**Kick-off: nigiri rice forming machine**

Our dealers want a benchtop machine that takes cooked sushi rice, forms nigiri balls and lays them in rows on a tray. The users are sushi restaurants, caterers and supermarket kitchens that now shape by hand or pick balls up one at a time. We expect to build 300 a year. It is a premium product: cost matters, but less than reliability, clean balls and quick washing. Dealers install and service it, so they must be able to change a drive without rebuilding the machine.

**Output**
- Balls of 18 g, about 25 x 53 x 22 mm, with an adjustable portion.
- At least 4,000 balls an hour while a tray is being filled.
- At least 40 balls on a tray. Loaded tray: 2 kg.
- At least 8 kg of cooked rice in one filling.

**Place and supply**
- It stands on a 600 mm deep worktop, with its mains plug behind it.
- At most 850 mm wide and 800 mm high in any setting.
- A tray offered to the operator may reach at most 300 mm in front of the machine.
- At most 75 kg; two people lift it without tackle.
- 230 V single phase, 150 W, through a standard detachable appliance lead.

**Use**
- Wet, starchy, several hours a day. Everything that rice touches comes out for the daily wash without tools.
- Opening the machine must stop every drive. Hands will be near the tray and under the outlet.
- It will be assessed to EN 1672-2 for hygiene and to IEC 60335-1 for electrical safety.

We have a sheet-metal shop, general machining, welding, printing for prototypes, and assembly and wiring. Regular suppliers cover moulding, castings, extrusions, vacuum forming, rubber, gears, springs, coatings and circuit boards.

**Design reasoning**

## What 4,000 balls an hour demands

4,000 an hour is 0.9 s a ball. I plan 0.78 s: 0.50 s to form and index, 0.15 s to release, 0.13 s to close. The ball falls 41.5 mm from the release to the pocket's floor, which takes √(2 × 0.0415/9.81) = 0.09 s, so it has landed before the tray moves.

A 25 x 53 mm ball suits pockets at 34 x 60 mm pitch. Ten by five pockets give 50 balls, or 0.9 kg of rice, on a 346 x 310 mm tray.

## Who moves: ball, head or tray

| Option | At the brief's limits | Result |
|---|---|---|
| An arm carries each ball to the tray | About 300 mm out and back in 0.9 s, 670 mm/s mean, gripping soft rice | Fast, and one more sticky tool to wash |
| The head moves over a fixed tray | About 36 kg with rice; a 60 mm step in 0.5 s needs 0.96 m/s², or 35 N | Heavy, and the hopper sways |
| The tray steps under a fixed outlet | About 10.5 kg moving, 10 N | Chosen |

A full-width beam runs front to rear and carries the cross axis. The outermost pockets need 306 mm across; the travel is 325. The front row needs 357 mm from the offered position; the travel is 360. The same long axis therefore brings the tray out to the operator.

## Making a ball without a press

A reciprocating die must fill, press, eject and return within each cycle. Rollers only index. Two fluted feed pairs narrow the rice from a 42 mm gap to 26 mm, then a pair with six cups each pinches off one ball per 60°. Four cups would need 90° in 0.5 s, a mean of 180°/s; the motor's 110 rpm through 18:71 teeth gives only 167°/s.

The lower feed pair turns 40° a ball. The encoder on its motor meters the portion, so the screen can change it. The forming gears have 71 teeth: with an odd count, two identical keyed gears mesh with their cups in step.

Above them, two spiral rotors loosen the rice and sweep it over a lip into the chute.

## Letting go cleanly

A single sliding leaf would drag the ball sideways. Two leaves part by 17.4 mm each, and fixed cheeks 26.4 mm apart keep the ball upright. A double crank with 12 mm throw moves both leaves from one stepper.

The shutter is also the guard from below: unless a sensor sees it shut, the forming motor is held braked. It sees only the right slider, so a leaf left out after washing goes unnoticed: both leaves must themselves be sensed, say by a magnet sealed in each. This need is missed. A sensor behind the pin wipers would stand 15.7 mm from the leaf, nearly the leaf's whole travel, so its place and the magnet have to be worked out and tried.

## Drives against their loads

Steppers run at 1.5 A and are rated at half their holding torque at that current.

| Axis | Needs | Has |
|---|---|---|
| Tray, front to rear | 10.5 kg × 0.96 m/s² = 10 N, plus friction; 240 mm/s peak | 0.206 N m / 10 mm = 20.6 N, rated 20; 300 mm/s |
| Tray, across | 5.5 kg × 0.54 m/s² = 3 N, plus friction; 136 mm/s peak | 0.32 N m / 15.9 mm = 20 N; 250 mm/s |
| Forming | 120°/s mean; rice torque unknown | 1.5 N m × 71/18 = 5.9 N m, rated 5; 150°/s |
| Lower feed | 80°/s mean | 5 N m; 145°/s |
| Loosener | 90°/s mean | 5 N m; 150°/s |
| Shutter | 90° in 0.13 s when closing, 692°/s mean | 0.2 N m; 900°/s |

The moving masses are estimates. The torque that rice asks of all three gear motors has to be measured before release, and so has the shutter's, which has only 0.03 s each to start and stop when closing. At the forming rollers' rim, 5 N m is 5/0.0353 = 142 N, shared by the pair.

The tray's centre hangs 195 mm ahead of the cross rail. With about 5 kg there, the moment is 9.6 N m. Across the rail's 12.6 mm waist that is 760 N, or 380 N for each of two blocks rated at 6.37 kN. On the front-to-rear rails the same load hangs 209 mm ahead; even one block alone would take 10.3 N m over its 43 mm body, a couple of 240 N.

## Materials and processes at 300 a year

| Pieces | Material | Process | What it asks of the shape |
|---|---|---|---|
| Base, frame, beam, well | 304 sheet, 1.5 to 3 mm | Laser, brake, some welding | Open bends, reliefs |
| Rear cover | DC01, painted | Laser | Flat sheet, bare earth point |
| Hopper, lid, chute, trays | PP | Moulding | Draft, even walls |
| Front cover and surround; side covers | ABS; ABS V0 | Moulding | Draft, 3 mm walls |
| Gearbox plates, carriage, sliders | 6061-T6 | Milling | Bearing seats open to the plates' inner faces |
| Feed rollers, panels, leaves | HDPE | Turning, milling | Plain food faces, room to grow when warm |
| Forming rollers, guides, rack | Acetal | Turning, milling | 30° draft in the cups, so no ejector |
| Gearbox shafts, tray pinion | 303 | Turning, hobbing | Ground seats on the shafts |
| Head gears and drive pinions | C45 | Hobbing | Kept behind seals |
| Drive dogs | Phosphor bronze | Turning, milling | Slots open to each face |

The moulds are the costly choice at this volume. I accept them where food, hands or the eye meet the machine; sheet and machined parts need no such tools.

Bought parts include rails, belt and pulleys, 6001 bearings, lip seals, motors, sensors, the sealed touch screen and a 24 V, 6.5 A supply.

## Washing beside live wiring

The hopper stands in a welded stainless well that shuts off gears and wiring and drains into a cup. Its rotors couple to the drive through floating dogs, so it lifts out when they are parked upright. If they stop at another angle, the front cover comes off and the hopper slides 9 mm left, out of the dogs.

Four knurled nuts hold the front roller panel. Behind it, rollers, leaves and rear panel pull off by hand. The front cover is held by magnets.

The lid and front-cover switches each have two contacts, one in the coil circuit of each of two relays. Opening either cover removes power from all six motors.

The mains switch is on the right side, 254 mm behind the front, too far from a hand caught at the tray. A latching stop button therefore stands on the front, left of the head, and also has one contact in each relay's coil circuit.

## Leads, building and service

No lead goes to the tray. Those on the beam roll in one loop along the base and end at a small driver board at the rear; one harness joins it to the controller in the head.

The shuttle is built on the pan first. The right rail's last nine screws and the rack's go in while the beam is run along, so both follow the left rail. The head is built on the bench, bolted to its deck from below and set on the base. Each gear motor comes off with its flange and pinion by two screws, leaving the gearbox timed.

## Check against the brief

| Target | Verdict |
|---|---|
| 4,000 balls/h | Planned 3,600/0.78 = 4,615; to be tested with rice |
| 18 g, about 25 x 53 x 22 mm, adjustable | Weight set by feed angle; two facing cups measure 24.4 mm across; weight and size to be tested |
| 40 balls a tray | Met: 50 |
| 2 kg loaded tray | Met by drives and rail blocks; sag at the tray's front to be tested |
| 8 kg rice | Estimated 17 litres, or 21 with the hopper top turned round; to be tested |
| 600 mm worktop | Met: 518 deep and 24 for the stop button, 58 left for the plug; a straight one and its lead's bend must be tried there, or an angled one specified |
| 850 wide, 800 high | Met with the lid closed: 745 wide; 665 high over the lid's tab, 705 with the top raised |
| Tray 300 in front | Met: 261 |
| 75 kg | Met: 60 specified; the piece-by-piece estimate is 65.5. Two people lift 33 each by four hand slots; grip on the 2 mm edges to be tested |
| 230 V, 150 W | Three gear motors take 72 W at rated current; total input to be tested |
| Detachable lead | Met: C14 inlet |
| Wash without tools | Missed in part: hopper, rollers, guides and panels come out by hand; the rice sensor, posts and shaft ends stay in and are wiped. Taking those out would open the gearbox: will you accept wiping? |
| Drive changed without a rebuild | Two screws for each gear motor, access to be tested; two for the cross stepper with its bracket and pulley, once the right housing is off; missed for the front-to-rear stepper, whose screws lie under the beam, and for the shutter's, which comes out only with its plate. Both steppers need flanges that unscrew from the motor's side; room for these and reach to the crank's set screw have to be worked out |
| Opening stops drives | Planned in the relay circuit; to be tested |
| Wet, starchy, several hours a day | Not shown: the gear motors start over 4,000 times an hour, so their life must be worked out and run on test |
| Standards | To be tested; the ball guide's paint touches rice and must give way to bare steel or a food-grade coating |
| Cost | Not costed |

Known weak spots:
- To average 120°/s with a 150°/s limit, the forming rollers have only 0.1 s each for starting and stopping. The torque for this, motor's rotor included, has to be worked out; 0.12 s a ball is in hand.
- A ball that sits off centre in its pocket can stand higher; its clearance under the leaves is to be tested.
- The tray moves in the open. Its drive is limited to 40 N, and 10.5 kg at 0.3 m/s carries 0.47 J, but the pinch points need assessment. Any gap that can trap a finger must be covered or widened.

The model that follows does not yet have the leaves' sensors, the guards for finger gaps or the stepper flanges, and its ball guide is still painted. The first two protect hands and hold up its release. So do the flanges, because your dealers must be able to change every drive, and the paint, because it touches rice.

design.py (build123d, millimetres) builds the pieces and their assembly, and ends with product, the parts list, where each made piece names the folder of its shop programs. Its other words: bodies: what moves as one, the first standing still; joins: how the copies of a body hold; joints: a tree, each at 0 in the pose drawn; stops: copies that meet at the end of a range; loops: pins that close a linkage; couples: gears, screws, belts and cables; cables: drawn only; order: each copy with the way it comes from, and how far; show: about six seconds of the product at work; carries: the load of its use; yearly: how many are made in a year; spec: the ratings, loads, sizes and flows of such a product; drives: what moves each axis; tools: tool points with their payload. Part 1 of 5:

FILE: design.py
"""Nigiri rice ball robot: a forming head on a base whose shuttle steps a tray in X and Y.

Sheet pieces and covers have the machine's datum as their origin: on the bench, under the middle of the base's front face.
Shafts, gears, plates and bought parts stand about their own axis or seat.
"""

import functools
import math

from build123d import *


# Sheet and fastening
THIN, SHEET, PLATE = 1.5, 2, 3  # an inside bend radius is one thickness unless it has a name
RELIEF = 0.5  # a flange ends this far past the bend beside it
SEAM = 0.2
CLEAR = {3: 3.4, 4: 4.5, 5: 5.5, 6: 6.6, 8: 9}
PITCH = {3: 0.5, 4: 0.7, 5: 0.8, 6: 1, 8: 1.25, 24: 1.5}
FLUSH_HEAD = 5.6  # ISO 7046 M3
SUNK_HEAD = {4: 8.96, 5: 11.2}  # ISO 10642
DOWEL, DOWEL_SEAT = (4, 6), 3.98
STANDOFF_D, STANDOFF_L = 4.2, 10
CLINCH_HOLE, CLINCH_BODY = {3: 4.2, 4: 5.4, 5: 6.4, 6: 8.7}, {3: (6.3, 1.5), 4: (7.9, 2), 5: (8.7, 2), 6: (11, 4)}  # self-clinching nuts
CLIP_W, CLIP_T, CLIP_LEG = 10, 1.2, 8  # nylon P-clips; the leg runs from the cable to the screw

# Base
BASE_X, BASE_DEPTH = 372.5, 518
INNER_X, INNER_Y = BASE_X - SHEET, BASE_DEPTH - SHEET
PAN_LOW, PAN_Z = 12, 30
HOUSING_Z = {-1: 165, 1: 197}  # left, right
HOUSING_X = {-1: 206, 1: 209}
SKIRT_Z, SKIRT_R = 120, 6
HAND_SLOT, HAND_SLOT_R, HAND_SLOT_Y, HAND_SLOT_DOWN = (100, 24), 10, (124, 391), 29
SKIRT_SLOT, SKIRT_SLOT_AT = (22, 2.4), (-301, 127)
STOP_AT, STOP_D, STOP_HEAD, STOP_DEEP = (-262, 140), 16, (30, 24), 28  # the stop button, in the left skirt; beside the bridge's flange, so that the housing can be lifted off
PAN_SCREW_Y, PAN_SCREW_Z = (27, 259, 491), 20
REAR_SCREW_X = (-300, -100, 100, 300)
LEFT_TOP_SCREWS = [(-224, 29), (-224, 179)]
FLUSH_TOP_SCREWS = {-1: [(-352, 504)], 1: [(228, 29), (340, 29), (228, 504), (352, 504)]}
FOOT_X, FOOT_Y, FOOT_D, FOOT_H, FOOT_STUD = 330, (46, 472), (30, 25.2), 15, 11
FOOT_BAR, FOOT_BAR_SCREW_X = (700, 20, 12), (-180, 0, 180)
BRIDGE_Y, BRIDGE_LEG, BRIDGE_FLANGE = 59, 15, 41
BRIDGE_SCREWS = [(side * 360.5, 44) for side in (-1, 1)]
LIP_Z, LIP_DIP_Z, LIP_DIP_X, LIP_END_X = 143, 136, (57, 79), 185
DECK_Z, DECK_Y, DECK_FLANGE = SKIRT_Z + PLATE, BRIDGE_Y + PLATE, 32
DECK_SCREWS = [(-175, 74), (0, 74), (175, 74), (-175, 505), (175, 505)]
DROP_OPENING, DROP_OPENING_R, DROP_OPENING_Y, UPSTAND_H = (116, 83), 6, 130.5, 8
FOOT_SEAL, FOOT_SEAL_SQUEEZE = (6, 2), 0.7  # under the bulkhead
CRUMB_TRAY, CRUMB_TRAY_Y, CRUMB_TRAY_H, CRUMB_TRAY_DRAFT, CRUMB_TRAY_GRIP, CRUMB_TRAY_PINS = (300, 240), 160, 11, 5, (100, 12), (160, 170)
HARNESS_D, HARNESS_AT, HARNESS_CLIP_X, HARNESS_GROMMET = 6, (-20, 470), -85, (20, 15)
REAR_FLANGE = 22
TRAY_SENSOR_AT = (-301, 136)  # behind the skirt; it looks down on the tray's rim while the shuttle is at home, out and to the left

# Shuttle, as drawn with the tray run out and centred
Y_TRAVEL, X_TRAVEL = 360, 325
RAIL_W, RAIL_H, RAIL_PITCH, RAIL_SEAT = 15, 10, 40, 5.5  # miniature profile rail 15
BLOCK_L, BLOCK_W, BLOCK_TOP, BLOCK_HOLES = 58.8, 32, 16, 25
Y_RAIL_X, Y_RAIL_L, X_RAIL_Y, X_RAIL_L, X_BLOCK_X = 250, 440, 98, 460, 32
BEAM_X, BEAM_Y, BEAM_Z = 346, (72, 151), PAN_Z + BLOCK_TOP
BEAM_FLOOR, BEAM_WEBS = BEAM_Z + PLATE, (87.5, 64)
Y_BLOCK_Y = 112
Y_RAIL_Y = Y_BLOCK_Y + Y_TRAVEL / 2
RAIL_DOWEL_PITCH = 320
STRIP_X, STRIP_Z, STRIP_TOP, STRIP_NOTCH = 348, 92, 115, (241, 86)
STRIP_SCREWS = [(-255, 67), (255, 67)]
BELT_COVER_X, BELT_COVER_ROOF, BELT_COVER_SKIRT, BELT_COVER_SCREWS = 140, [(104, 102.2), (138, 101)], (88, 53), [(x, 58.5) for x in (-120, 0, 120)]
BUFFER_D, BUFFER_OFF = 10, 13
DRIVE_Y, PULLEY_X, Y_MOTOR_X = 119, 275, -320
BELT_PITCH, BELT_W, BELT_Z, PULLEY_TEETH = 5, 10, 77, 20  # T5; on the pulleys' lower flanges it still clears the carriage's sole
PULLEY_R = PULLEY_TEETH * BELT_PITCH / (2 * math.pi)
BELT_LAND, BELT_BACK, BELT_TOOTH = -0.42, 0.58, -1.62  # from the pitch line
IDLER_HUB, IDLER_POST_D, PULLEY_FACE, PULLEY_FLANGE, PULLEY_HUB = 17, 14, 12, (36, 1.5), (23, 6)
Y_MOTOR_Z, MAST_X, MAST_TOP, MAST_W = BEAM_FLOOR + 2 * PLATE, -348, 93, 42
LOOP_D, LOOP_Z, LOOP_CLIP_Y = 10, 86, (111, 290)  # the beam's leads: their clip on the mast, their clip on the pan
X_MOTOR_Z, BRACKET_X, BRACKET_W = BELT_Z + 19, (244, 312, 344), 60
BRACKET_SCREWS = [(330, DRIVE_Y - 17), (330, DRIVE_Y + 17)]
RACK_TEETH, RACK, RACK_Y, RACK_SCREW_PITCH, RACK_HOLE = 20, (15, 400, 10), 300, 90, 5  # the holes leave room to set the mesh
RACK_PINION_Z, RACK_PINION_HUB, RACK_SET_Z, RACK_SCREW_OFF = PAN_Z + 2, (16, 14.5), 11.3, 7.5
CARRIAGE_X, CARRIAGE_Y, CARRIAGE_SOLE, CARRIAGE_H = 52, (-16, 19, 37.3), 4.5, 28  # from the rail's middle
CARRIAGE_Z = BEAM_FLOOR + BLOCK_TOP
HANGER_SCREW_X, HANGER_SCREW_Y, CLAMP_SCREW_X, CLAMP_SCREW_Z = (-42, -14, 14, 42), 28, (-24, 0, 24), 21
CLAMP, BELT_GROOVE, CARRIAGE_TAP = (60, 22), (10.4, 1.8), 12  # the groove is 0.4 shallower than the belt is thick
HOME_SENSOR, HOME_HOLES, SENSOR_SEAT = (30, 16, 14), 20, 9
Y_HOME_AT, X_HOME_AT = (-333, 85), (-200, 126)
HANGER_T, HANGER_X, HANGER_WING, HANGER_Y, HANGER_LOW = 4, 72, 176, (65, 86, 135), (58, 79)
TRAY, TRAY_H, TRAY_Y, TRAY_WALL, TRAY_R = (346, 310), 12.5, -97, 2, 8
POCKETS, POCKET_PITCH, POCKET, POCKET_R, POCKET_DRAFT = (10, 5), (34, 60), (28, 54), 12, 20
CARRIER_Z, CARRIER_PLAY = 76, 1
FRONT_SIDE_TAB, REAR_SIDE_TAB, SIDE_TAB_Z, SIDE_TAB_FLARE = (-236, -140), (-40, 52), (90, 96), (6, 8)
FRONT_TAB, REAR_TAB, FRONT_TAB_Z, REAR_TAB_Z = (72, 162), (103, 168), 92, 97
CARRIER_STUDS, STUD_SLEEVE_L = [(-166, -243), (166, -243)], 5
FRONT_RAIL_X, FRONT_RAIL_Y, FRONT_RAIL_Z, FRONT_RAIL_R = 177, (-258.5, -261, -232), 87, 5
ARM_X, ARM_Y, ARM_Z = (52, 68), -185, 60

# Head: covers
HEAD_X, HEAD_Y, HEAD_Z, SEAM_Y = 155, (135, 508), (131, 512), 223
WALL, CORNER_R, COVER_DRAFT, SEAM_GAP = 3, 14, 0.6, 0.6
BULGE = [(125, 80, 80, 97), (320, 87, 81, 90), (518, 106, 82, 86)]  # height, front, half width in front, half width at the shoulder
BULGE_CROWN, BULGE_R, BULGE_ROOT_R = 4, 10, 4
BADGE, BADGE_Z, BADGE_DEEP = (108, 30), 170, 0.6
FOOT_BEVEL = (12, 1.2)  # high, deep
SURROUND_X, SURROUND_Z = 92, (492.5, 477, 437, 412)  # wing tip, wing root, cheek, chin
WINDOW, WINDOW_BEVEL, SCREEN_Y, SCREEN_Z = (96, 54), 4, 112, 466
SCREEN_GLASS, SCREEN_CASE, SCREEN_HOLES, SCREEN_DEEP = (105, 67), (120, 72), (108, 60), 18
SCREEN_BRACKET_X, SCREEN_BRACKET_Z, SCREEN_BRACKET_SCREWS = (66, 78, 110), (428, 466, 504), [(x, z) for x in (-102, 102) for z in (436, 458)]
TIE_AT, TIE_HOLES, TIE_Y, TIE_BOSS = (127, 482), (16, 34), 146, (6.4, 2.3)
CATCHES = [(side * 125, z) for side in (-1, 1) for z in (180, 440)]
CATCH_D, CATCH_H, CATCH_DEEP, CATCH_BORE, CATCH_CONE, CATCH_STUD, MAGNET = 24, 14, 8, 15.4, (22.4, 5), 7, (10, 3)
SIDE_R, TONGUE_Y = 6, 200
FINGER_AT, FINGER, FINGER_DEEP = (226, 372), (36, 44), 6  # it runs through the seam and bares the front cover's edge
SWITCH_AT, SWITCH_DISH, SWITCH_DEEP, SWITCH_CUT = (254, 459), (36, 50), 2.5, (22, 28.7)
SWITCH_RIM, SWITCH_BODY, SWITCH_TABS, SWITCH_TAB_L, SWITCH_TILT = (31, 25, 2.2), (28.2, 21.7, 17), [(x, y) for x in (0, 10) for y in (-5.5, 5.5)], 9, 8
OVAL_AT, OVAL, BREAKER_Z, BREAKER_D = (464, 365), (36, 80), 372, 12
SIDE_SCREWS = [(211, 235), (211, 475), (464, 390)]

# Head: hopper
HOPPER_Y, BAND, BAND_Z, BAND_R, HOPPER_DRAFT = 312, (298, 344), (514, 620), 6, 0.5
TOP, TOP_Z, TOP_ARCH, TOP_EDGE_R = (312, 356), 548, (653, 661, 657), 5
LID_MARGIN, LID_LEDGE, LID_TAB, LID_PLAY = 14, 7, (88, 9), 0.5
SIDE_TAB_W, SIDE_TAB_X, SIDE_TAB_RAMP = 36, 174, (112, 136)  # on the left, it steps over the rim and carries the magnet
RIB_Y, RIB_Z, RIB, POCKET_W, POCKET_X, POCKET_WALL = (-158, 146), 580, (2.2, 6.5), 5, 145.7, 2.4  # turned round, the ribs stand on the rim, 40 higher
TROUGH_X, TROUGH_R, CREST_R, BOWL_R, LIP_WAY = 53, 56, 15, 3, 217  # inside; the floor follows both rotors, and ends at the lip
FUNNEL_Z, FUNNEL_SLOPE, REAR_SLOPE, OUTLET_X, OUTLET_TOP = 456, 52, 57, 49, 410
BAND_EDGE, HOPPER_WEB, HOPPER_WEB_X, HOPPER_WEB_Y, HOPPER_PEG, HOPPER_PEG_X = 2.4, 1.8, 98, (200, 420), (10, 4, 22), (-118, 126)  # a peg's root, tip and length
HOPPER_SHIFT, HOPPER_KEEPER = 9, (30, 10)  # pushed so far to the left, its blades are out of the dogs; the tab that bars this
IDLE_BOSS, DRIVE_BOSS = (29, 74), (34, 66.5)  # diameter, and how far out it ends
RETAINER_THREAD, RETAINER_TAP, RETAINER_SEAT, RETAINER_HEAD, RETAINER_FLUTES = 24, (11, 13.5, 15.2), 20.5, (36, 8), (8, 6, 2)
O_RING, RING_GROOVE_W, RING_Z, RETAINER_RELIEF = (17, 2), 2.65, 17.8, (21.8, 3.15)
STUB_D, STUB_COLLAR, STUB_SEAL, STUB_HOLE, HOPPER_BUSH = 20, (26, 2), (28, 4), (22, 2), (1.5, 6.5)  # lip seal 20 x 28 x 4; the bush's flange and shank
STUB_NOSE, STUB_LEAD = 17.5, 25  # the lead-in for that seal: diameter and angle
CHUTE_X, CHUTE_Z, CHUTE_WALL, CHUTE_R, CHUTE_DRAFT = 59, (316.5, 371.5), 2.5, 2.5, 1  # inside; its foot, and the top of its rear wall
CHUTE_SEATS, CHUTE_EAVES, CHUTE_MOUTH = (324, 340), 384, [(139.5, 440), (140.2, 373.5), (163, 373.5), (165, CHUTE_Z[1])]  # on the front and the rear panel

# Head: frame and electrics
FRAME_X, FRAME_Y, FRAME_Z = 140, (174, 503), BAND_Z[0]
FRAME_FLANGE = {"foot": 92, "top": {-1: 114, 1: 106}, "front": 112, "rear": 120}
BULKHEAD_Y, BULKHEAD_X = FRAME_Y[0] + SHEET, 135.5
BULKHEAD_NOTCH = {-1: [(70, 350), (70, 456), (110, 507)], 1: [(66, 350), (66, 458), (106, 507)]}
SPOUT, SPOUT_L, SPOUT_X, SPOUT_WAY = (16, 1), 20, -86, (18, 15)  # tube; degrees outward and down
CUP, CUP_AT, CUP_Z, CUP_WALL, CUP_R, CUP_EAR, CUP_DRAFT = (58, 28), (-109, 153.5), (204, 324), 1.8, 6, 4, 1
FRAME_FEET, HEAD_DOWELS = [(side * 102, y) for side in (-1, 1) for y in (250, 345, 485)], [(118, 205), (118, 440)]
FRAME_SCREWS = [(side * 125, z) for side in (-1, 1) for z in (140, 310)]
REAR_COVER_SCREWS = [(side * 128, z) for side in (-1, 1) for z in (145, 480)]
VENT, VENT_PITCH, VENT_COUNT, VENT_Z = (4, 40), 12, 15, (250, 440)
INLET_AT, INLET_CUT, INLET_HOLES = (-50, 175), (27.5, 32), 40  # IEC 60320 C14
SUPPLY, SUPPLY_AT, SUPPLY_HOLES = (159, 97, 30), (420, 235), (117, 77)
EARTH_STUDS, COVER_EARTH_AT, LUG_T, REED_SEAT = [(y, 180) for y in (345, 320, 295)], (-100, 175), 0.8, 4
SEAT_Z, SEAT_REAR = 339, [(455, 494), (507.5, 512)]  # where the floor begins; the rear wall's top, and the end of its slope
WELL_X, WELL_Z, WELL_SCREWS, DOG_HOLE, FOAM_RING = {-1: 94, 1: 84.5}, (476, 490, 509.5), [(270, 501), (380, 501)], 39, (40, 50, 3)
MAINS_CLIPS, MAINS_CLIP_Y, MAINS_Z = 10, (300, 345), 466
CONTROLLER, CONTROLLER_AT, SHUTTLE_BOARD, SHUTTLE_BOARD_AT = (170, 120), (412, 215), (140, 50), (-290, 131)
BOARD_T, BOARD_INSET, PLUG_H = 1.6, 5, 6
CONTROLLER_PLUGS = {"supply": (-62, 47), "lid": (-42, 47), "loosener": (-18, 47), "park": (5, 47), "feed": (28, 47), "rice": (51, 47), "screen": (68, 47),
                    "shuttle": (-52, -47), "forming": (-14, -47), "shutter": (10, -47), "index": (29, -47), "leaf": (46, -47), "cover": (64, -47)}
SHUTTLE_PLUGS = {"y home": (-52, -16), "tray": (-55, 5), "y motor": (-30, 16), "x motor": (12, 16), "x home": (48, 16), "head": (38, -15), "stop": (28, 9)}
GROMMET = (12, 8)
REED, REED_AT, REED_HOLES, REED_MAGNET_Y, SCREEN_GROMMET = (26, 14, 7), (125, 214), 16, 164.5, (100, 331)
LID_SENSOR_GAP, LID_SENSOR_SEAT, LID_MAGNET_X, LID_GROMMET, LID_LEAD_HOLE = 2.5, 5, 165, (362, 440), 5
SENSOR_BRACKET_W, BRACKET_STANDOFF, BRACKET_STANDOFF_Z = 36, (7.1, 22), 465

# Head: mechanism
MODULE, BACKLASH, PINION_TEETH = 1, 0.08, 18
GEAR_FACE, GEAR_PLANES, GEAR_HUB = 8, (0, 10), (18, 19.7)
FORMING_TEETH, LOWER_TEETH, UPPER_TEETH = 71, 74, 90
FORMING_Z, LOWER_RISE, UPPER_RISE = 178, 63, 118
DROP_Y, ROLLER_L, ROLLER_PLAY = 140, 55, 0.5
ROLLER_Y = (DROP_Y - ROLLER_L / 2, DROP_Y + ROLLER_L / 2)
FEED_D, FEED_FLUTES, FLUTE_R, FLUTE_DEEP = 48, 10, 8, 2.5
FORMING_D, BALL_POCKET, BALL_POCKET_DEEP, BALL_POCKET_R, BALL_POCKET_DRAFT = 70.6, (20, 38), 12, (8, 4), 30  # the pocket's floor
JOURNAL, HEX, HEX_L, HEX_PLAY = (18, 5), 10, 30, 0.15
PANEL_X, PANEL_Z, PANEL_EAR, FRONT_PANEL_T, BALL_GROOVE, PANEL_TONGUE = 74, 132, 3, 10, (30, 2), (36, 126)
JOURNAL_SEAT, SHAFT_HOLE, POST_SLOT, PANEL_FLOAT = 18.8, 12.8, (7.6, 7.1), 0.2  # the panels grow when they are warm
REAR_POST_SLOT, PANEL_LIFT = 10.6, 16  # drawn off the shafts, the rear panel lifts on its posts to clear the lip
UPPER_GUIDE, LOWER_GUIDE, GUIDE_TAP = (34, 25), (42, 30), 13  # width, and pitch of the screws
CHEEK_GAP, CHEEK_Y, CHEEK_Z, CHEEK_FLARE, CHEEK_STUDS = 26.4, 130, (121.6, 139), (17, 146.5), [(x, 134) for x in (-7, 7)]
CHEEK_NUT_SEAT = (12, 3.8)
POST_D, POST_PILOT, POST_FLATS, POST_STUDS, POST_AT = 10, 7, (8, 8), (14, 12), [(u, v) for v in (36, 80) for u in (-64, 64)]
UPPER_POST_HOLE, POST_NUT_SEAT = 8, (12, 2)  # the lower posts place the front panel; the seats keep the nuts clear of the front cover
SHAFT_D, COLLAR_D, COLLAR_L, SHAFT_PLAY = 12, 15, 2, 0.02
BEARING_D, BEARING_W, SEAL_D, SEAL_W = 28, 8, 22, 7  # 6001, lip seal 12 x 22
BEARING_SEAT, NOSE_D, FAR_D, SEAL_LAND = BEARING_D - 0.02, SHAFT_D + 0.01, SHAFT_D - 0.01, SHAFT_D - 0.03  # N7, m5, g5, f7
KEY, KEY_L, KEYSEAT_DEEP, KEYWAY_DEEP = 4, 16, 2.5, 1.8  # DIN 6885
THICK_PLATE, MOTOR_PLATE, SEAL_PLATE, PLATE_GAP, THIN_SEAL_W = 16, 10, 12, 22, 4
SPACER_D, SPIGOT = 14, (10, 2)
BUSH, PINION_BUSH_L, SLIDER_BUSH_L = (8, 10, 15), 6.5, 9  # bore, seat, flange
MOTOR_BOSS, MOTOR_PCD, MOTOR_SHAFT, MOTOR_LENGTH = 22, 28, 8, 115
FLANGE_T, FLANGE_R, FLANGE_PITCH, FLANGE_SPIGOT = 4, (20, 6), 50, (36, 2)
PINION_FACE, PINION_HUB, PINION_SET_Z, PINION_BORE = (1.5, 20.5), (15, 32.5), 28.5, 17.5
INDEX_R, INDEX_D, SENSOR_D, SENSOR_L, RICE_SENSOR_L = 26, 10, 8, 24, 60
GEARBOX_Y = BULKHEAD_Y + SHEET + THICK_PLATE
GEARBOX_X, GEARBOX_V = 106, (-49, 143)
GEARBOX_SPACERS = [(u, v) for v in (-25, 133) for u in (-97, 97)]
GEARBOX_SCREWS = [(u, v) for u in (-88, 88) for v in (10, 105)]
FORMING_PINION_WAY, RICE_SENSOR_V, SENSOR_LUG, PIN_NOTCH = 35, 148, 9, (104, -39)
GEAR_CASE_FLOOR, GEAR_CASE_HOOK = -38.1, 88
PIN_SLOT_PLAY, WIPER, WIPER_REBATE = 0.55, (50, 15, 5), (150, 5.3)
LOOSENER_AT, LOOSENER_SLOPE, LOOSENER_PINION_WAY = (216, 410), 12, 233
LOOSENER_X = FRAME_X - SHEET - THICK_PLATE
LOOSENER_SPACERS = [(20, 42), (-5, -47), (-130, -44), (-148, 2)]
LOOSENER_SCREWS = [(-22, -22), (-130, 24), (-40, -62)]
LOOSENER_PLATE = [(30, 52), (10, 52), (-14, 29), (-62, 29), (-84, 49), (-126, 49), (-158, 14), (-158, -20), (-122, -80), (-96, -98), (-56, -88), (4, -57), (30, -24)]
LOOSENER_D, LOOSENER_SHAFT, SQUARE, RETAINER_PIN = 20, (-45, 50.7), (12, 2.5, 8), (12, 7)  # the square's flats, corner radius and length
DOG, DOG_X, DOG_FLOAT, DOG_PIN, DOG_FLARE, TONGUE, BLADE_POINT = (36, 18), 69, 1, (3, 30), (8, 20), (6, 8), (5.5, 1.2)
SPIRAL_R, SPIRAL_ROD, SPIRAL_X, SPIRAL_BENDS, SPIRAL_ROOT = 51, 8, (7, 33), (10, 40, 10), 1
CRANK_Z, CRANK_R, CRANK_SHUT, CRANK_SWING, LINK_L = 156, 12, 125, 90, 36
CRANK, CRANK_Y, LINK, LINK_PIN, LINK_EYE = (34, 14), 253, (11, 5), 4.97, 5.03
SLIDER, SLIDER_Z, ROD_Y, ROD_RISE, ROD_D = (26, 18), (-30, 20), 238, 12, 8
SUPPORT, SUPPORT_X, SUPPORT_SCREWS, ROD_DEEP = (12, 49, 52), 60, 21, 8
LEAF_SENSOR_X, LEAF_SENSOR_ARM = 17, (22, 33, 46)  # over the right slider's inner edge while the leaves are shut; the arm's width, top and reach
LEAF_PIN, LEAF_PIN_L, LEAF_PIN_Z, LEAF_HUB, LEAF_FLOOR, LEAF_R, LEAF_KEY = 8, 101, 133, 7.5, (-15, -12), 7.5, (1.5, 22)  # the odd flat's depth and length
NEMA17, NEMA23 = (42.3, 48, 31, 22), (56.4, 56, 47.14, 38.1)  # side, length, hole pitch, pilot
LEAD_INSET, SHAFT_FLAT_L = 6, 15


# Places that follow from the sizes

def polar(radius, degrees, about=(0, 0)):
    return about[0] + radius * math.cos(math.radians(degrees)), about[1] + radius * math.sin(math.radians(degrees))


def bearing_to(a, b):
    return math.degrees(math.atan2(b[1] - a[1], b[0] - a[0]))


def apex(a, reach_a, b, reach_b):
    """The point left of the line from a to b that lies at these distances from both."""
    span = math.dist(a, b)
    return polar(reach_a, bearing_to(a, b) + math.degrees(math.acos((reach_a**2 + span**2 - reach_b**2) / (2 * reach_a * span))), a)


def waist(low, low_d, high, high_d):
    """The middle of the gap between two rollers, and the way across it."""
    way = bearing_to(low, high)
    return polar((math.dist(low, high) + (low_d - high_d) / 2) / 2, way, low), way - 90


def centres(teeth, others):
    return MODULE * (teeth + others) / 2


def grid(size, about=(0, 0)):
    return [(about[0] + i * size[0] / 2, about[1] + j * size[1] / 2) for i in (-1, 1) for j in (-1, 1)]


def row(count, pitch, middle=0):
    return [middle + (k - (count - 1) / 2) * pitch for k in range(count)]


def board_holes(size, about=(0, 0)):
    """The corners, and posts on the middle line that bear the push on the plugs."""
    long, wide = (side - 2 * BOARD_INSET for side in size)
    return grid((long, wide), about) + [(about[0], y) for y in row(1 + (wide > 100), wide, about[1])]


def slider_x(crank):
    x, z = polar(CRANK_R, crank)
    return x + math.sqrt(LINK_L**2 - z**2)


# The roller gearbox is laid out as seen from behind, about the nip of the forming rollers: its right side is -u.
FORMING_SHAFTS = [(side * MODULE * FORMING_TEETH / 2, 0) for side in (1, -1)]
LOWER_SHAFTS = [(side * MODULE * LOWER_TEETH / 2, LOWER_RISE) for side in (-1, 1)]
UPPER_SHAFTS = [(side * MODULE * UPPER_TEETH / 2, UPPER_RISE) for side in (-1, 1)]
ROLLER_SHAFTS = FORMING_SHAFTS + LOWER_SHAFTS + UPPER_SHAFTS
FORMING_PINION = polar(centres(FORMING_TEETH, PINION_TEETH), FORMING_PINION_WAY, FORMING_SHAFTS[0])
FEED_PINION = apex(LOWER_SHAFTS[0], centres(LOWER_TEETH, PINION_TEETH), UPPER_SHAFTS[0], centres(UPPER_TEETH, PINION_TEETH))
INDEX_SENSOR = polar(INDEX_R, 120, FORMING_SHAFTS[1])
SUPPORT_HOLES = grid((2 * SUPPORT_X + SUPPORT[0], 2 * SUPPORT_SCREWS), (0, CRANK_Z - FORMING_Z))
# The loosener gearbox is laid out as seen from the hopper, about the front shaft. 39 half teeth lie between the idler's two meshes, so both tongues stand upright together.
LOOSENER_SPAN = 2 * MODULE * FORMING_TEETH * math.sin(math.radians(39 * 90 / FORMING_TEETH))
LOOSENER_SHAFTS = [(0, 0), polar(LOOSENER_SPAN, 180 - LOOSENER_SLOPE)]
IDLER_SHAFT = apex(LOOSENER_SHAFTS[0], MODULE * FORMING_TEETH, LOOSENER_SHAFTS[1], MODULE * FORMING_TEETH)
LOOSENER_PINION = polar(centres(FORMING_TEETH, PINION_TEETH), LOOSENER_PINION_WAY, IDLER_SHAFT)
PARK_SENSOR = polar(INDEX_R, 270, IDLER_SHAFT)
LOOSENER_AXES = [(LOOSENER_AT[0] - u, LOOSENER_AT[1] + v) for u, v in LOOSENER_SHAFTS]
MOTOR_HOLES = [polar(MOTOR_PCD / 2, 45 + 90 * k) for k in range(4)]
ROLLER_MOTORS, LOOSENER_MOTORS = {FORMING_PINION: 0, FEED_PINION: 90}, {LOOSENER_PINION: -35}  # each flange's turn
GUIDES = {"Roller guide": (LOWER_SHAFTS[1], FEED_D, UPPER_SHAFTS[1], *UPPER_GUIDE), "Lower guide": (FORMING_SHAFTS[0], FORMING_D, LOWER_SHAFTS[1], *LOWER_GUIDE)}
GUIDE_SEATS = {name: waist(low, d, high, FEED_D) for name, (low, d, high, *_) in GUIDES.items()}
GUIDE_HOLES = [(side * u, v) for name, (at, turn) in GUIDE_SEATS.items() for side in (-1, 1) for u, v in (polar(end * GUIDES[name][-1] / 2, turn, at) for end in (-1, 1))]
RAIL_DOWELS = [(-Y_RAIL_X - (RAIL_W + DOWEL[0]) / 2, y) for y in row(2, RAIL_DOWEL_PITCH, Y_RAIL_Y)]
Y_RAIL_HOLES = [(side * Y_RAIL_X, y) for side in (-1, 1) for y in row(Y_RAIL_L // RAIL_PITCH, RAIL_PITCH, Y_RAIL_Y)]
X_RAIL_HOLES = [(x, X_RAIL_Y) for x in row(X_RAIL_L // RAIL_PITCH + 1, RAIL_PITCH)]
Y_BLOCK_HOLES = [p for side in (-1, 1) for p in grid((BLOCK_HOLES, BLOCK_HOLES), (side * Y_RAIL_X, Y_BLOCK_Y))]
X_BLOCK_HOLES = [p for side in (-1, 1) for p in grid((BLOCK_HOLES, BLOCK_HOLES), (side * X_BLOCK_X, 0))]
Y_BUFFERS = [(side * (Y_RAIL_X + BUFFER_OFF), Y_RAIL_Y + end * (Y_TRAVEL + BLOCK_L + BUFFER_D) / 2) for end in (-1, 1) for side in (-1, 1)]
X_BUFFERS = [(end * (X_BLOCK_X + (X_TRAVEL + BLOCK_L + BUFFER_D) / 2), X_RAIL_Y + BUFFER_OFF) for end in (-1, 1)]
RACK_X = Y_MOTOR_X + MODULE * RACK_TEETH / 2
RACK_HOLES = [(RACK_X + RACK_SCREW_OFF, y) for y in row(4, RACK_SCREW_PITCH, RACK_Y)]
FOOT_BAR_HOLES = [(x, y) for y in FOOT_Y for x in FOOT_BAR_SCREW_X]
Y_HOME_HOLES, X_HOME_HOLES = ([(x, at[1]) for x in row(2, HOME_HOLES, at[0])] for at in (Y_HOME_AT, X_HOME_AT))
LOOP_X = MAST_X - CLIP_T - LOOP_D / 2
PAN_CLIP_SCREW, MAST_CLIP_SCREW = (LOOP_X + LOOP_D / 2 + CLIP_LEG, LOOP_CLIP_Y[1]), (LOOP_CLIP_Y[0], LOOP_Z - LOOP_D / 2 - CLIP_LEG)
HARNESS_CLIP_SCREW = (HARNESS_CLIP_X, HARNESS_AT[1] - HARNESS_D / 2 - CLIP_LEG)
MAINS_CLIP_SCREWS = [(y, MAINS_Z + MAINS_CLIPS / 2 + CLIP_LEG) for y in MAINS_CLIP_Y]
SIDE_TAB_TOP = TOP_ARCH[1] + LID_PLAY + WALL
LID_SCREWS = [(-LID_MAGNET_X, y) for y in row(2, REED_HOLES, HOPPER_Y)]
LID_SENSOR_Z, SENSOR_BRACKET_X = SIDE_TAB_TOP - WALL - REED[2] - LID_SENSOR_GAP - REED[1] / 2, SHEET - FRAME_X - BRACKET_STANDOFF[1]
LID_SENSOR_HOLES = [(y, LID_SENSOR_Z) for y in row(2, REED_HOLES, HOPPER_Y)]
SENSOR_BRACKET_HOLES = [(HOPPER_Y, BRACKET_STANDOFF_Z - k * (BAND_Z[1] - RIB_Z)) for k in range(3)]  # the lower two when the top is turned round
BRACKET_STANDOFFS = SENSOR_BRACKET_HOLES[:2]
HOPPER_PEGS = [(HOPPER_PEG_X[0], HOPPER_WEB_Y[0]), *[(HOPPER_PEG_X[1], y) for y in HOPPER_WEB_Y]]
CRUMB_TRAY_DOWELS = [*grid((CRUMB_TRAY[0] + DOWEL[0] + 1, CRUMB_TRAY_PINS[1]), (0, CRUMB_TRAY_Y)), *[(x, CRUMB_TRAY_Y + (CRUMB_TRAY[1] + DOWEL[0] + 1) / 2) for x in row(2, CRUMB_TRAY_PINS[0])]]
SPOUT_AT = (SPOUT_X, SEAT_Z + SPOUT[0] / 2 - SPOUT[1])
FOOT_SEAL_Y = FRAME_Y[0] + 2 * SHEET + RELIEF - FOOT_SEAL[0] / 2
TRAY_SENSOR_HOLES = [(TRAY_SENSOR_AT[0], z) for z in row(2, HOME_HOLES, TRAY_SENSOR_AT[1])]
REED_SCREWS = [(REED_AT[0], z) for z in row(2, REED_HOLES, REED_AT[1])]
INLET_SCREWS = [(x, INLET_AT[1]) for x in row(2, INLET_HOLES, INLET_AT[0])]
TIE_SCREWS = [p for side in (-1, 1) for p in grid(TIE_HOLES, (side * TIE_AT[0], TIE_AT[1]))]
SLIDER_X = slider_x(CRANK_SHUT)
LEAF_TRAVEL = slider_x(CRANK_SHUT - CRANK_SWING) - SLIDER_X
ROD_L = 2 * (SUPPORT_X + ROD_DEEP - SEAM)
GEARBOX_BACK = GEARBOX_Y + PLATE_GAP + MOTOR_PLATE
PANEL_Y = (ROLLER_Y[0] - ROLLER_PLAY, ROLLER_Y[1] + ROLLER_PLAY)


def seen_from_front(spots):
    return [(-u, FORMING_Z + v) for u, v in spots]


# Features that many pieces share

CUT = Mode.SUBTRACT


def across(axis, at):
    """The sketch plane square to an axis; its coordinates are the other two, in the order x, y, z."""
    return {"X": Plane.YZ.offset(at), "Y": Plane.XZ.offset(-at), "Z": Plane.XY.offset(at)}[axis]


def prism(sketch, axis, start, end):
    with BuildPart() as body:
        with BuildSketch(across(axis, start)):
            add(sketch)
        extrude(amount=(end - start) * (-1 if axis == "Y" else 1))
    return body.part


def blend(axis, *levels, ruled=True):
    """A loft through sketches, each given with its place along the axis."""
    with BuildPart() as body:
        for at, sketch in levels:
            with BuildSketch(across(axis, at)):
                add(sketch)
        loft(ruled=ruled)
    return body.part


def rounded(size, radius, about=(0, 0), grow=0):
    with BuildSketch() as sketch:
        with Locations(about):
            RectangleRounded(size[0] + 2 * grow, size[1] + 2 * grow, radius + grow)
    return sketch.sketch


def disc(d, about=(0, 0)):
    with BuildSketch() as sketch:
        with Locations(about):
            Circle(d / 2)
    return sketch.sketch


def outline(points):
    """A polygon; a point's third number is the radius of that corner."""
    with BuildSketch() as sketch:
        with BuildLine():
            Polyline(*[p[:2] for p in points], close=True)
        make_face()
        for p in points:
            if len(p) > 2:
                fillet(sketch.vertices().sort_by_distance((*p[:2], 0))[0], p[2])
    return sketch.sketch


def folded(axis, span, path, thickness, radius=None):
    """Sheet bent along an axis. The path is one of its faces, with sharp corners; the metal lies left of it."""
    radius = radius or thickness
    face = [Vector(*p) for p in path]
    ways = [(b - a).normalized() for a, b in zip(face, face[1:])]
    lefts = [Vector(-w.Y, w.X) for w in ways]
    near, far = [tuple(path[0])], [tuple(face[0] + lefts[0] * thickness)[:2]]
    for k in range(1, len(face) - 1):
        inward = ways[k - 1].cross(ways[k]).Z > 0
        mitre = (lefts[k - 1] + lefts[k]) * (thickness / (1 + lefts[k - 1].dot(lefts[k])))
        near.append((*path[k], radius + thickness * inward))
        far.append((*tuple(face[k] + mitre)[:2], radius + thickness * (not inward)))
    return prism(outline([*near, tuple(path[-1]), tuple(face[-1] + lefts[-1] * thickness)[:2], *far[::-1]]), axis, *sorted(span))


def block(x, y, z, mode=Mode.ADD):
    with Locations((sum(x) / 2, sum(y) / 2, sum(z) / 2)):
        Box(abs(x[1] - x[0]), abs(y[1] - y[0]), abs(z[1] - z[0]), mode=mode)


def pins(axis, span, spots, d, mode=Mode.ADD):
    with Locations(across(axis, sum(span) / 2)):
        with Locations(*spots):
            Cylinder(d / 2, abs(span[1] - span[0]), mode=mode)


def holes(axis, span, spots, d):
    pins(axis, span, spots, d, CUT)


def flush_holes(plane, spots, thickness=SHEET):
    with Locations(plane):
        with Locations(*spots):
            CounterSinkHole(CLEAR[3] / 2, FLUSH_HEAD / 2, thickness + SEAM, 90)


def sunk_holes(plane, spots, d, thickness):
    with Locations(plane):
        with Locations(*spots):
            CounterSinkHole(CLEAR[d] / 2, SUNK_HEAD[d] / 2, thickness + SEAM, 90)


def slots(plane, spots, size, deep, turn=0):
    with BuildSketch(plane, mode=Mode.PRIVATE) as sketch:
        with Locations(*spots):
            SlotOverall(*size, rotation=turn)
    extrude(sketch.sketch, amount=deep, mode=CUT)


def turned(profile):
    """A body of revolution about z from (diameter, z) points."""
    with BuildPart() as body:
        with BuildSketch(Plane.XZ):
            add(outline([(d / 2, z) for d, z in profile]))
        revolve(axis=Axis.Z)
    return body.part


def lean(degrees, length):
    return length * math.tan(math.radians(degrees))


def both(half):
    return -half, half


def bend_end(thickness):
    return 2 * thickness + RELIEF


# Base

def make_pan():
    sheet = (PAN_Z - PLATE, PAN_Z)
    with BuildPart() as pan:
        add(folded("Y", (bend_end(PLATE), INNER_Y - bend_end(PLATE)), [(INNER_X, PAN_LOW), (INNER_X, PAN_Z), (-INNER_X, PAN_Z), (-INNER_X, PAN_LOW)], PLATE))
        add(folded("X", both(INNER_X - bend_end(PLATE)), [(INNER_Y, PAN_LOW), (INNER_Y, PAN_Z), (0, PAN_Z), (0, PAN_LOW)], PLATE))
        block(both(INNER_X - SEAM), (0, PLATE), (PAN_LOW, PAN_Z - 3 * PLATE))
        holes("Z", sheet, Y_RAIL_HOLES + Y_HOME_HOLES, 3)
        holes("Z", sheet, [*Y_BUFFERS, *RACK_HOLES, *BRIDGE_SCREWS, PAN_CLIP_SCREW], 4)
        holes("Z", sheet, RAIL_DOWELS + CRUMB_TRAY_DOWELS, DOWEL_SEAT)
        flush_holes(across("Z", PAN_Z), FOOT_BAR_HOLES, PLATE)
        holes("X", both(INNER_X), [(y, PAN_SCREW_Z) for y in PAN_SCREW_Y], 3)
        holes("Y", (INNER_Y - PLATE, INNER_Y), [(x, PAN_SCREW_Z) for x in REAR_SCREW_X], 3)
    return pan.part


def make_foot_bar():
    with BuildPart() as bar:
        Box(*FOOT_BAR)
        holes("Z", both(FOOT_BAR[2]), [(x, 0) for x in both(FOOT_X)], 8)
        holes("Z", both(FOOT_BAR[2]), [(x, 0) for x in FOOT_BAR_SCREW_X], 3)
    return bar.part


def housing(side):
    """End panel, top and front skirt in one blank, drawn as the right one."""
    top, inner, corner = HOUSING_Z[side], HOUSING_X[side], SKIRT_R + SHEET + RELIEF
    with BuildPart() as shell:
        add(folded("Y", (bend_end(SHEET), BASE_DEPTH), [(BASE_X, PAN_LOW), (BASE_X, top), (inner, top)], SHEET))
        block((INNER_X, BASE_X), (0, BASE_DEPTH), (PAN_LOW, top - bend_end(SHEET)))
        add(folded("X", (inner + corner, BASE_X - bend_end(SHEET)), [(corner, top), (0, top), (0, SKIRT_Z)], SHEET))
        block((inner + corner, INNER_X - SEAM), (0, SHEET), (SKIRT_Z, top - 3 * SHEET))
        add(folded("Z", (SKIRT_Z, top - 3 * SHEET), [(inner, BRIDGE_Y - RELIEF), (inner, 0), (inner + 2 * corner, 0)], SHEET, SKIRT_R))
        block((inner, inner + SHEET), (corner + SHEET, BRIDGE_Y - RELIEF), (SKIRT_Z, top - SHEET - RELIEF))
        for y in HAND_SLOT_Y:
            add(prism(rounded(HAND_SLOT, HAND_SLOT_R, (y, top - HAND_SLOT_DOWN)), "X", INNER_X, BASE_X), mode=CUT)
        flush_holes(across("X", BASE_X), [(y, PAN_SCREW_Z) for y in PAN_SCREW_Y])
        flush_holes(across("Z", top), [(abs(x), y) for x, y in FLUSH_TOP_SCREWS[side]])
    return shell.part


def make_right_housing():
    with BuildPart() as shell:
        add(housing(1))
    return shell.part


def make_left_housing():
    with BuildPart() as shell:
        add(mirror(housing(-1), Plane.YZ, mode=Mode.PRIVATE))
        holes("Z", (HOUSING_Z[-1] - SHEET, HOUSING_Z[-1]), LEFT_TOP_SCREWS, CLEAR[4])
        add(prism(rounded(SKIRT_SLOT, 1, SKIRT_SLOT_AT), "Y", 0, SHEET), mode=CUT)
        holes("Y", (0, SHEET), [STOP_AT], STOP_D + 0.2)
    return shell.part


def make_bridge():
    """The portal that spans the shuttle's opening and carries the deck's front; its middle is the deck's lip."""
    edge, leg, bend = INNER_X - SEAM, INNER_X - SEAM - BRIDGE_LEG, 2 * PLATE
    ledge, low, front = LIP_END_X + 10, SKIRT_Z - PLATE, BRIDGE_Y - BRIDGE_FLANGE

    def half(side):
        top, inner = HOUSING_Z[side] - SHEET, HOUSING_X[side]
        points = [(ledge, low + bend), (ledge, low + bend + PLATE), (ledge + PLATE, low + bend + PLATE), (ledge + PLATE, SKIRT_Z), (leg, SKIRT_Z, PLATE), (leg, PAN_Z + bend), (edge, PAN_Z + bend),
                  (edge, top - bend - PLATE), (inner + PLATE, top - bend - PLATE), (inner + PLATE, top - RELIEF), (inner - 7, top - RELIEF, 3), (LIP_END_X, LIP_Z, 3), (LIP_DIP_X[1], LIP_Z, 20), (LIP_DIP_X[0], LIP_DIP_Z, 20)]
        return [(side * x, *rest) for x, *rest in points]

    with BuildPart() as bridge:
        add(prism(outline(half(1) + half(-1)[::-1]), "Y", BRIDGE_Y, DECK_Y))
        add(folded("X", both(ledge), [(BRIDGE_Y, low + bend + PLATE), (BRIDGE_Y, low), (DECK_Y + 22, low)], PLATE))
        for side, reach in ((-1, 240), (1, 350)):
            top = HOUSING_Z[side] - SHEET
            add(folded("X", (side * (HOUSING_X[side] + bend), side * reach), [(DECK_Y, top - 3 * bend), (DECK_Y, top), (front, top)], PLATE))
            add(folded("X", (side * leg, side * edge), [(front + 16, PAN_Z), (DECK_Y, PAN_Z), (DECK_Y, PAN_Z + 2 * bend)], PLATE))
        holes("Z", (PAN_Z, PAN_Z + PLATE), BRIDGE_SCREWS, CLEAR[4])
        holes("Z", (low, SKIRT_Z), DECK_SCREWS[:3], 3)
        holes("Z", (SKIRT_Z, HOUSING_Z[1]), LEFT_TOP_SCREWS[:1], 4)
        holes("Z", (SKIRT_Z, HOUSING_Z[1]), FLUSH_TOP_SCREWS[1][:2], 3)
        holes("Y", (BRIDGE_Y, DECK_Y), TRAY_SENSOR_HOLES, 3)
        holes("Y", (BRIDGE_Y, DECK_Y), [TRAY_SENSOR_AT], 7)
        holes("Y", (BRIDGE_Y, DECK_Y), [STOP_AT], HARNESS_GROMMET[0])  # for the stop button's lead
    return bridge.part


def make_deck():
    left, right = -HOUSING_X[-1], HOUSING_X[1]
    low, high = (HOUSING_Z[side] - SHEET - PLATE for side in (-1, 1))
    floor = (SKIRT_Z, DECK_Z)
    with BuildPart() as deck:
        add(folded("Y", (DECK_Y, INNER_Y - RELIEF), [(left - DECK_FLANGE, low), (left, low), (left, SKIRT_Z), (right, SKIRT_Z), (right, high), (right + DECK_FLANGE, high)], PLATE))
        block(both(LIP_END_X + 11), (DECK_Y, DECK_Y + PLATE), floor, CUT)  # clears the bridge's bend
        add(prism(rounded(DROP_OPENING, DROP_OPENING_R, (0, DROP_OPENING_Y)), "Z", *floor), mode=CUT)
        flush_holes(across("Z", DECK_Z), DECK_SCREWS, PLATE)
        holes("Z", floor, FRAME_FEET, CLEAR[6])
        holes("Z", floor, HEAD_DOWELS, DOWEL_SEAT)
        holes("Z", floor, [HARNESS_AT], HARNESS_GROMMET[0])
        holes("Z", floor, [HARNESS_CLIP_SCREW], 4)
        holes("Z", (low, low + PLATE), LEFT_TOP_SCREWS[1:], 4)
        holes("Z", (high, high + PLATE), FLUSH_TOP_SCREWS[1][2:3], 3)
    return deck.part


def make_upstand():
    """Welded round the drop opening, it keeps what lies on the deck off the rice balls. Its ends reach over the foot seal to the bulkhead."""
    x, front, end = DROP_OPENING[0] / 2, DROP_OPENING_Y - DROP_OPENING[1] / 2, BULKHEAD_Y - SEAM
    with BuildPart() as upstand:
        add(folded("Z", (DECK_Z, DECK_Z + UPSTAND_H), [(x, end), (x, front), (-x, front), (-x, end)], THIN, DROP_OPENING_R))
        block(both(x + THIN), (FOOT_SEAL_Y - FOOT_SEAL[0] / 2, end), (DECK_Z, DECK_Z + FOOT_SEAL[1]), CUT)
    return upstand.part


@functools.cache
def crumb_tray_body(inset):
    """With the wall as inset, its room."""
    with BuildPart() as body:
        add(blend("Z", *[(z, rounded(CRUMB_TRAY, TRAY_R, grow=lean(CRUMB_TRAY_DRAFT, z) - inset)) for z in (inset, CRUMB_TRAY_H)]))
        fillet(body.faces().sort_by(Axis.Z)[0].edges(), TRAY_WALL + 1 - inset)
        if not inset:
            wide, long = CRUMB_TRAY_GRIP
            add(prism(rounded((wide, 2 * long), 5, (0, -CRUMB_TRAY[1] / 2)), "Z", CRUMB_TRAY_H - TRAY_WALL, CRUMB_TRAY_H))
    return body.part


def make_crumb_tray():
    """It lies on the pan under the outlet, between six pins, and is drawn out under the beam by its grip."""
    with BuildPart() as tray:
        add(crumb_tray_body(0))
        add(crumb_tray_body(TRAY_WALL), mode=CUT)
    return tray.part

def make_rear_panel():
    edge, sheet, lip = INNER_X - SEAM, (INNER_Y, BASE_DEPTH), BASE_DEPTH - REAR_FLANGE
    with BuildPart() as panel:
        block(both(edge), sheet, (PAN_LOW, SKIRT_Z - 3 * SHEET))
        add(folded("X", both(LIP_END_X + 10), [(BASE_DEPTH, SKIRT_Z - 4 * SHEET), (BASE_DEPTH, SKIRT_Z), (lip, SKIRT_Z)], SHEET))
        for side in (-1, 1):
            top, inner = HOUSING_Z[side] - SHEET, HOUSING_X[side]
            block((side * (inner - PLATE), side * edge), sheet, (PAN_LOW, top - 3 * SHEET))
            add(folded("X", (side * (inner + DECK_FLANGE + SHEET), side * (BASE_X - 3 * SHEET)), [(BASE_DEPTH, top - 4 * SHEET), (BASE_DEPTH, top), (lip, top)], SHEET))
            holes("Z", (top - SHEET, top), FLUSH_TOP_SCREWS[side][-1:], CLINCH_HOLE[3])
        holes("Z", (SKIRT_Z - SHEET, SKIRT_Z), DECK_SCREWS[3:], CLINCH_HOLE[3])
        holes("Y", sheet, board_holes(SHUTTLE_BOARD, SHUTTLE_BOARD_AT), STANDOFF_D)
        flush_holes(Plane((0, BASE_DEPTH, 0), (-1, 0, 0), (0, 1, 0)), [(-x, PAN_SCREW_Z) for x in REAR_SCREW_X])
    return panel.part


# Shuttle

def make_beam():
    floor = (BEAM_Z, BEAM_FLOOR)
    with BuildPart() as beam:
        add(folded("X", both(BEAM_X), [(BEAM_Y[0], BEAM_WEBS[0]), (BEAM_Y[0], BEAM_Z), (BEAM_Y[1], BEAM_Z), (BEAM_Y[1], BEAM_WEBS[1])], PLATE))
        holes("Z", floor, Y_BLOCK_HOLES, CLEAR[3])
        stepper_holes(floor, (Y_MOTOR_X, DRIVE_Y))
        holes("Z", floor, X_RAIL_HOLES + X_HOME_HOLES, 3)
        holes("Z", floor, X_BUFFERS, 4)
        holes("Z", floor, BRACKET_SCREWS, CLINCH_HOLE[5])
        holes("Z", floor, [(-PULLEY_X, DRIVE_Y)], CLINCH_HOLE[6])
        holes("Y", (BEAM_Y[0], BEAM_Y[0] + PLATE), STRIP_SCREWS, CLINCH_HOLE[5])
        holes("Y", (BEAM_Y[1] - PLATE, BEAM_Y[1]), BELT_COVER_SCREWS, 3)
    return beam.part


def make_belt_cover():
    """It laps over the front strip, with the hanger running between the two, and sheds behind the beam into the crumb tray."""
    back = BEAM_Y[1]
    with BuildPart() as cover:
        add(folded("X", both(BELT_COVER_X), [*BELT_COVER_ROOF, *[(back, z) for z in BELT_COVER_SKIRT]], THIN))
        holes("Y", (back, back + THIN), BELT_COVER_SCREWS, CLEAR[3])
    return cover.part


def stepper_holes(span, about=(0, 0)):  # NEMA 17
    holes("Z", span, [about], NEMA17[3] + 0.3)
    holes("Z", span, grid(NEMA17[2:3] * 2, about), CLEAR[3])


def make_motor_spacer():
    with BuildPart() as spacer:
        add(prism(rounded((MAST_W, MAST_W), 3), "Z", 0, PLATE))
        stepper_holes((0, PLATE))
    return spacer.part


def make_cable_mast():
    """It lies under the Y motor and holds the beam's leads above their loop."""
    low = Y_MOTOR_Z - PLATE
    with BuildPart() as mast:
        add(folded("Y", row(2, MAST_W, DRIVE_Y), [(MAST_X, MAST_TOP), (MAST_X, low), (Y_MOTOR_X + MAST_W / 2, low)], PLATE))
        stepper_holes((low, Y_MOTOR_Z), (Y_MOTOR_X, DRIVE_Y))
        holes("X", (MAST_X, MAST_X + PLATE), [MAST_CLIP_SCREW], 4)
    return mast.part


def make_front_strip():
    front = BEAM_Y[0] - SHEET
    with BuildPart() as strip:
        add(folded("X", both(STRIP_X), [(STRIP_TOP, STRIP_Z), (front, STRIP_Z), (front, BEAM_Z)], SHEET))
        for side in (-1, 1):
            block((side * STRIP_NOTCH[0], side * STRIP_X), (STRIP_NOTCH[1], STRIP_TOP), (BEAM_Z, STRIP_Z), CUT)
        holes("Y", (front, BEAM_Y[0]), STRIP_SCREWS, CLEAR[5])
    return strip.part


def make_motor_bracket():
    top, under = (X_MOTOR_Z - PLATE, X_MOTOR_Z), X_MOTOR_Z - PLATE
    with BuildPart() as bracket:
        add(folded("Y", (DRIVE_Y - BRACKET_W / 2, DRIVE_Y + BRACKET_W / 2 - 1), [(BRACKET_X[0], under), (BRACKET_X[1], under), (BRACKET_X[1], BEAM_FLOOR), (BRACKET_X[2], BEAM_FLOOR)], PLATE))
        block((BRACKET_X[1] - 2 * PLATE, BRACKET_X[2]), (BEAM_Y[1] - 2 * PLATE, BEAM_Y[1]), (BEAM_FLOOR, X_MOTOR_Z), CUT)  # clears the beam's rear web
        holes("Z", top, [(PULLEY_X, DRIVE_Y)], NEMA23[3] + 0.3)
        holes("Z", top, grid(NEMA23[2:3] * 2, (PULLEY_X, DRIVE_Y)), 4)
        with BuildSketch(Plane.XY.offset(BEAM_FLOOR)):  # slots that tension the belt
            with Locations(*BRACKET_SCREWS):
                SlotCenterToCenter(5, CLEAR[5])
        extrude(amount=PLATE, mode=CUT)
    return bracket.part


def make_hanger():
    top = CARRIAGE_Z + CARRIAGE_H + HANGER_T
    with BuildPart() as hanger:
        add(folded("X", both(HANGER_X), [(HANGER_Y[2], top), (HANGER_Y[0], top), (HANGER_Y[0], HANGER_LOW[0])], HANGER_T))
        add(folded("X", both(HANGER_WING), [(HANGER_Y[1], top), (HANGER_Y[0], top), (HANGER_Y[0], HANGER_LOW[1])], HANGER_T))
        holes("Z", (top - HANGER_T, top), [(x, X_RAIL_Y + HANGER_SCREW_Y) for x in HANGER_SCREW_X], CLEAR[5])
    return hanger.part


def make_carrier_arm():
    brim = CARRIER_Z - SHEET
    with BuildPart() as arm:
        add(folded("Y", (ARM_Y, HANGER_Y[0]), [(-ARM_X[1], brim), (-ARM_X[0], brim), (-ARM_X[0], ARM_Z), (ARM_X[0], ARM_Z), (ARM_X[0], brim), (ARM_X[1], brim)], SHEET))
    return arm.part


def make_carrier():
    x, depth = (size / 2 + CARRIER_PLAY + THIN for size in TRAY)
    front, rear, knee = TRAY_Y - depth, TRAY_Y + depth, SIDE_TAB_Z[0]
    flare = x + SIDE_TAB_FLARE[0], knee + SIDE_TAB_FLARE[1]
    with BuildPart() as carrier:
        block(both(x - bend_end(THIN)), (front + bend_end(THIN), rear - bend_end(THIN)), (CARRIER_Z, CARRIER_Z + THIN))
        add(folded("Y", FRONT_SIDE_TAB, [(-flare[0], flare[1]), (-x, knee), (-x, CARRIER_Z), (x, CARRIER_Z), (x, knee), flare], THIN))
        add(folded("Y", REAR_SIDE_TAB, [(-x, SIDE_TAB_Z[1]), (-x, CARRIER_Z), (x, CARRIER_Z), (x, SIDE_TAB_Z[1])], THIN))
        for side in (-1, 1):
            add(folded("X", [side * v for v in FRONT_TAB], [(front, FRONT_TAB_Z), (front, CARRIER_Z), (TRAY_Y, CARRIER_Z)], THIN))
            add(folded("X", [side * v for v in REAR_TAB], [(TRAY_Y, CARRIER_Z), (rear, CARRIER_Z), (rear, REAR_TAB_Z)], THIN))
        fillet(carrier.edges().filter_by(Axis.Y).filter_by_position(Axis.Z, REAR_TAB_Z - SEAM, REAR_TAB_Z + SEAM).filter_by(lambda e: e.length < 2 * THIN), 6)
        holes("Z", (CARRIER_Z, CARRIER_Z + THIN), CARRIER_STUDS, 4)
    return carrier.part


def make_front_rail():
    low = CARRIER_Z - THIN
    with BuildPart() as rail:
        add(folded("X", both(FRONT_RAIL_X), [(FRONT_RAIL_Y[0], FRONT_RAIL_Z), (FRONT_RAIL_Y[1], low), (FRONT_RAIL_Y[2], low)], THIN))
        fillet(rail.edges().filter_by(lambda edge: edge.length < 2 * THIN and edge.center().Z > FRONT_RAIL_Z - THIN), FRONT_RAIL_R)
        holes("Z", (low, CARRIER_Z), CARRIER_STUDS, CLEAR[4])
    return rail.part


@functools.cache
def tray_body(inset):
    """The tray's upper skin as a solid; with the wall as inset, the room under it."""
    top, floor = TRAY_H - inset, TRAY_WALL - inset
    grow = inset * math.tan(math.radians(45 - POCKET_DRAFT / 2))
    pocket = blend("Z", (floor, rounded(POCKET, POCKET_R, grow=grow - lean(POCKET_DRAFT, top - floor))), (top, rounded(POCKET, POCKET_R, grow=grow)))
    with BuildPart() as body:
        add(blend("Z", (0, rounded(TRAY, TRAY_R, grow=-inset)), (top, rounded(TRAY, TRAY_R, grow=-inset - lean(1, top)))))
        with GridLocations(*POCKET_PITCH, *POCKETS):
            add(pocket, mode=CUT)
    return body.part


def make_tray():
    with BuildPart() as tray:
        add(tray_body(0))
        add(tray_body(TRAY_WALL), mode=CUT)
    return tray.part


# Head: covers

def front_plan(front, cheek, shoulder, inset):
    back, flank = SEAM_Y + 5 + inset, 0.78 * inset
    half = [(HEAD_X - inset + lean(COVER_DRAFT, back - SEAM_Y), back), (HEAD_X - inset - lean(COVER_DRAFT, SEAM_Y - HEAD_Y[0] - inset), HEAD_Y[0] + inset), (shoulder - flank, HEAD_Y[0] + inset), (cheek - flank, front + BULGE_CROWN + inset)]
    other = [(-x, y) for x, y in half]
    with BuildSketch() as plan:
        with BuildLine():
            Polyline(*other[::-1], *half)
            ThreePointArc(half[-1], (0, front + inset), other[-1])
        make_face()
        for k, radius in ((1, CORNER_R - inset), (2, BULGE_ROOT_R + inset), (3, BULGE_R - inset)):
            fillet([plan.vertices().sort_by_distance((*p, 0))[0] for p in (half[k], other[k])], radius)
    return plan.sketch


@functools.cache
def front_body(inset):
    """The head's front, shared by the white cover and the navy surround."""
    return blend("Z", *[(z, front_plan(*sizes, inset)) for z, *sizes in BULGE], ruled=False)


def surround_outline(grow, top):
    tip, root, cheek, chin = (z - grow for z in SURROUND_Z)
    x, far = SURROUND_X + grow, HEAD_X + 5
    half = [(far, top), (far, tip + 1), (x, root), (x, cheek)]
    other = [(-u, z) for u, z in half]
    with BuildSketch() as sketch:
        with BuildLine():
            Polyline(*other[::-1], *half)
            ThreePointArc(half[-1], (0, chin), other[-1])
        make_face()
        for k, radius in ((2, 8 - grow), (3, 5 + grow)):
            fillet([sketch.vertices().sort_by_distance((*p, 0))[0] for p in (half[k], other[k])], radius)
    return sketch.sketch


FRONT_SPAN = (BULGE[0][1] - 5, SEAM_Y - SEAM_GAP)
FRONT_LEAN = lean(COVER_DRAFT, FRONT_SPAN[1] - FRONT_SPAN[0])


def surround_field(grow, top):
    """The room that the surround takes, drafted from the seam forward."""
    return blend("Y", (FRONT_SPAN[0], surround_outline(grow - FRONT_LEAN, top - FRONT_LEAN)), (FRONT_SPAN[1], surround_outline(grow, top)))


@functools.cache
def cover_field():
    """The room that the white cover takes."""
    wide, top = HEAD_X + 3, HEAD_Z[1]
    levels = [(y, outline([(-wide, low), (wide, low), (wide, top), (-wide, top)])) for y, low in zip(FRONT_SPAN, (HEAD_Z[0] - FRONT_LEAN, HEAD_Z[0]))]
    with BuildPart() as field:
        add(blend("Y", *levels))
        add(surround_field(SEAM_GAP, top + 10), mode=CUT)
    return field.part


@functools.cache
def badge_recess():
    with BuildPart() as recess:
        add(prism(rounded(BADGE, 3, (0, BADGE_Z)), "Y", FRONT_SPAN[0], BULGE[1][1] + 5))
        with Locations((0, BADGE_DEEP, 0)):
            add(front_body(0), mode=CUT)
    return recess.part
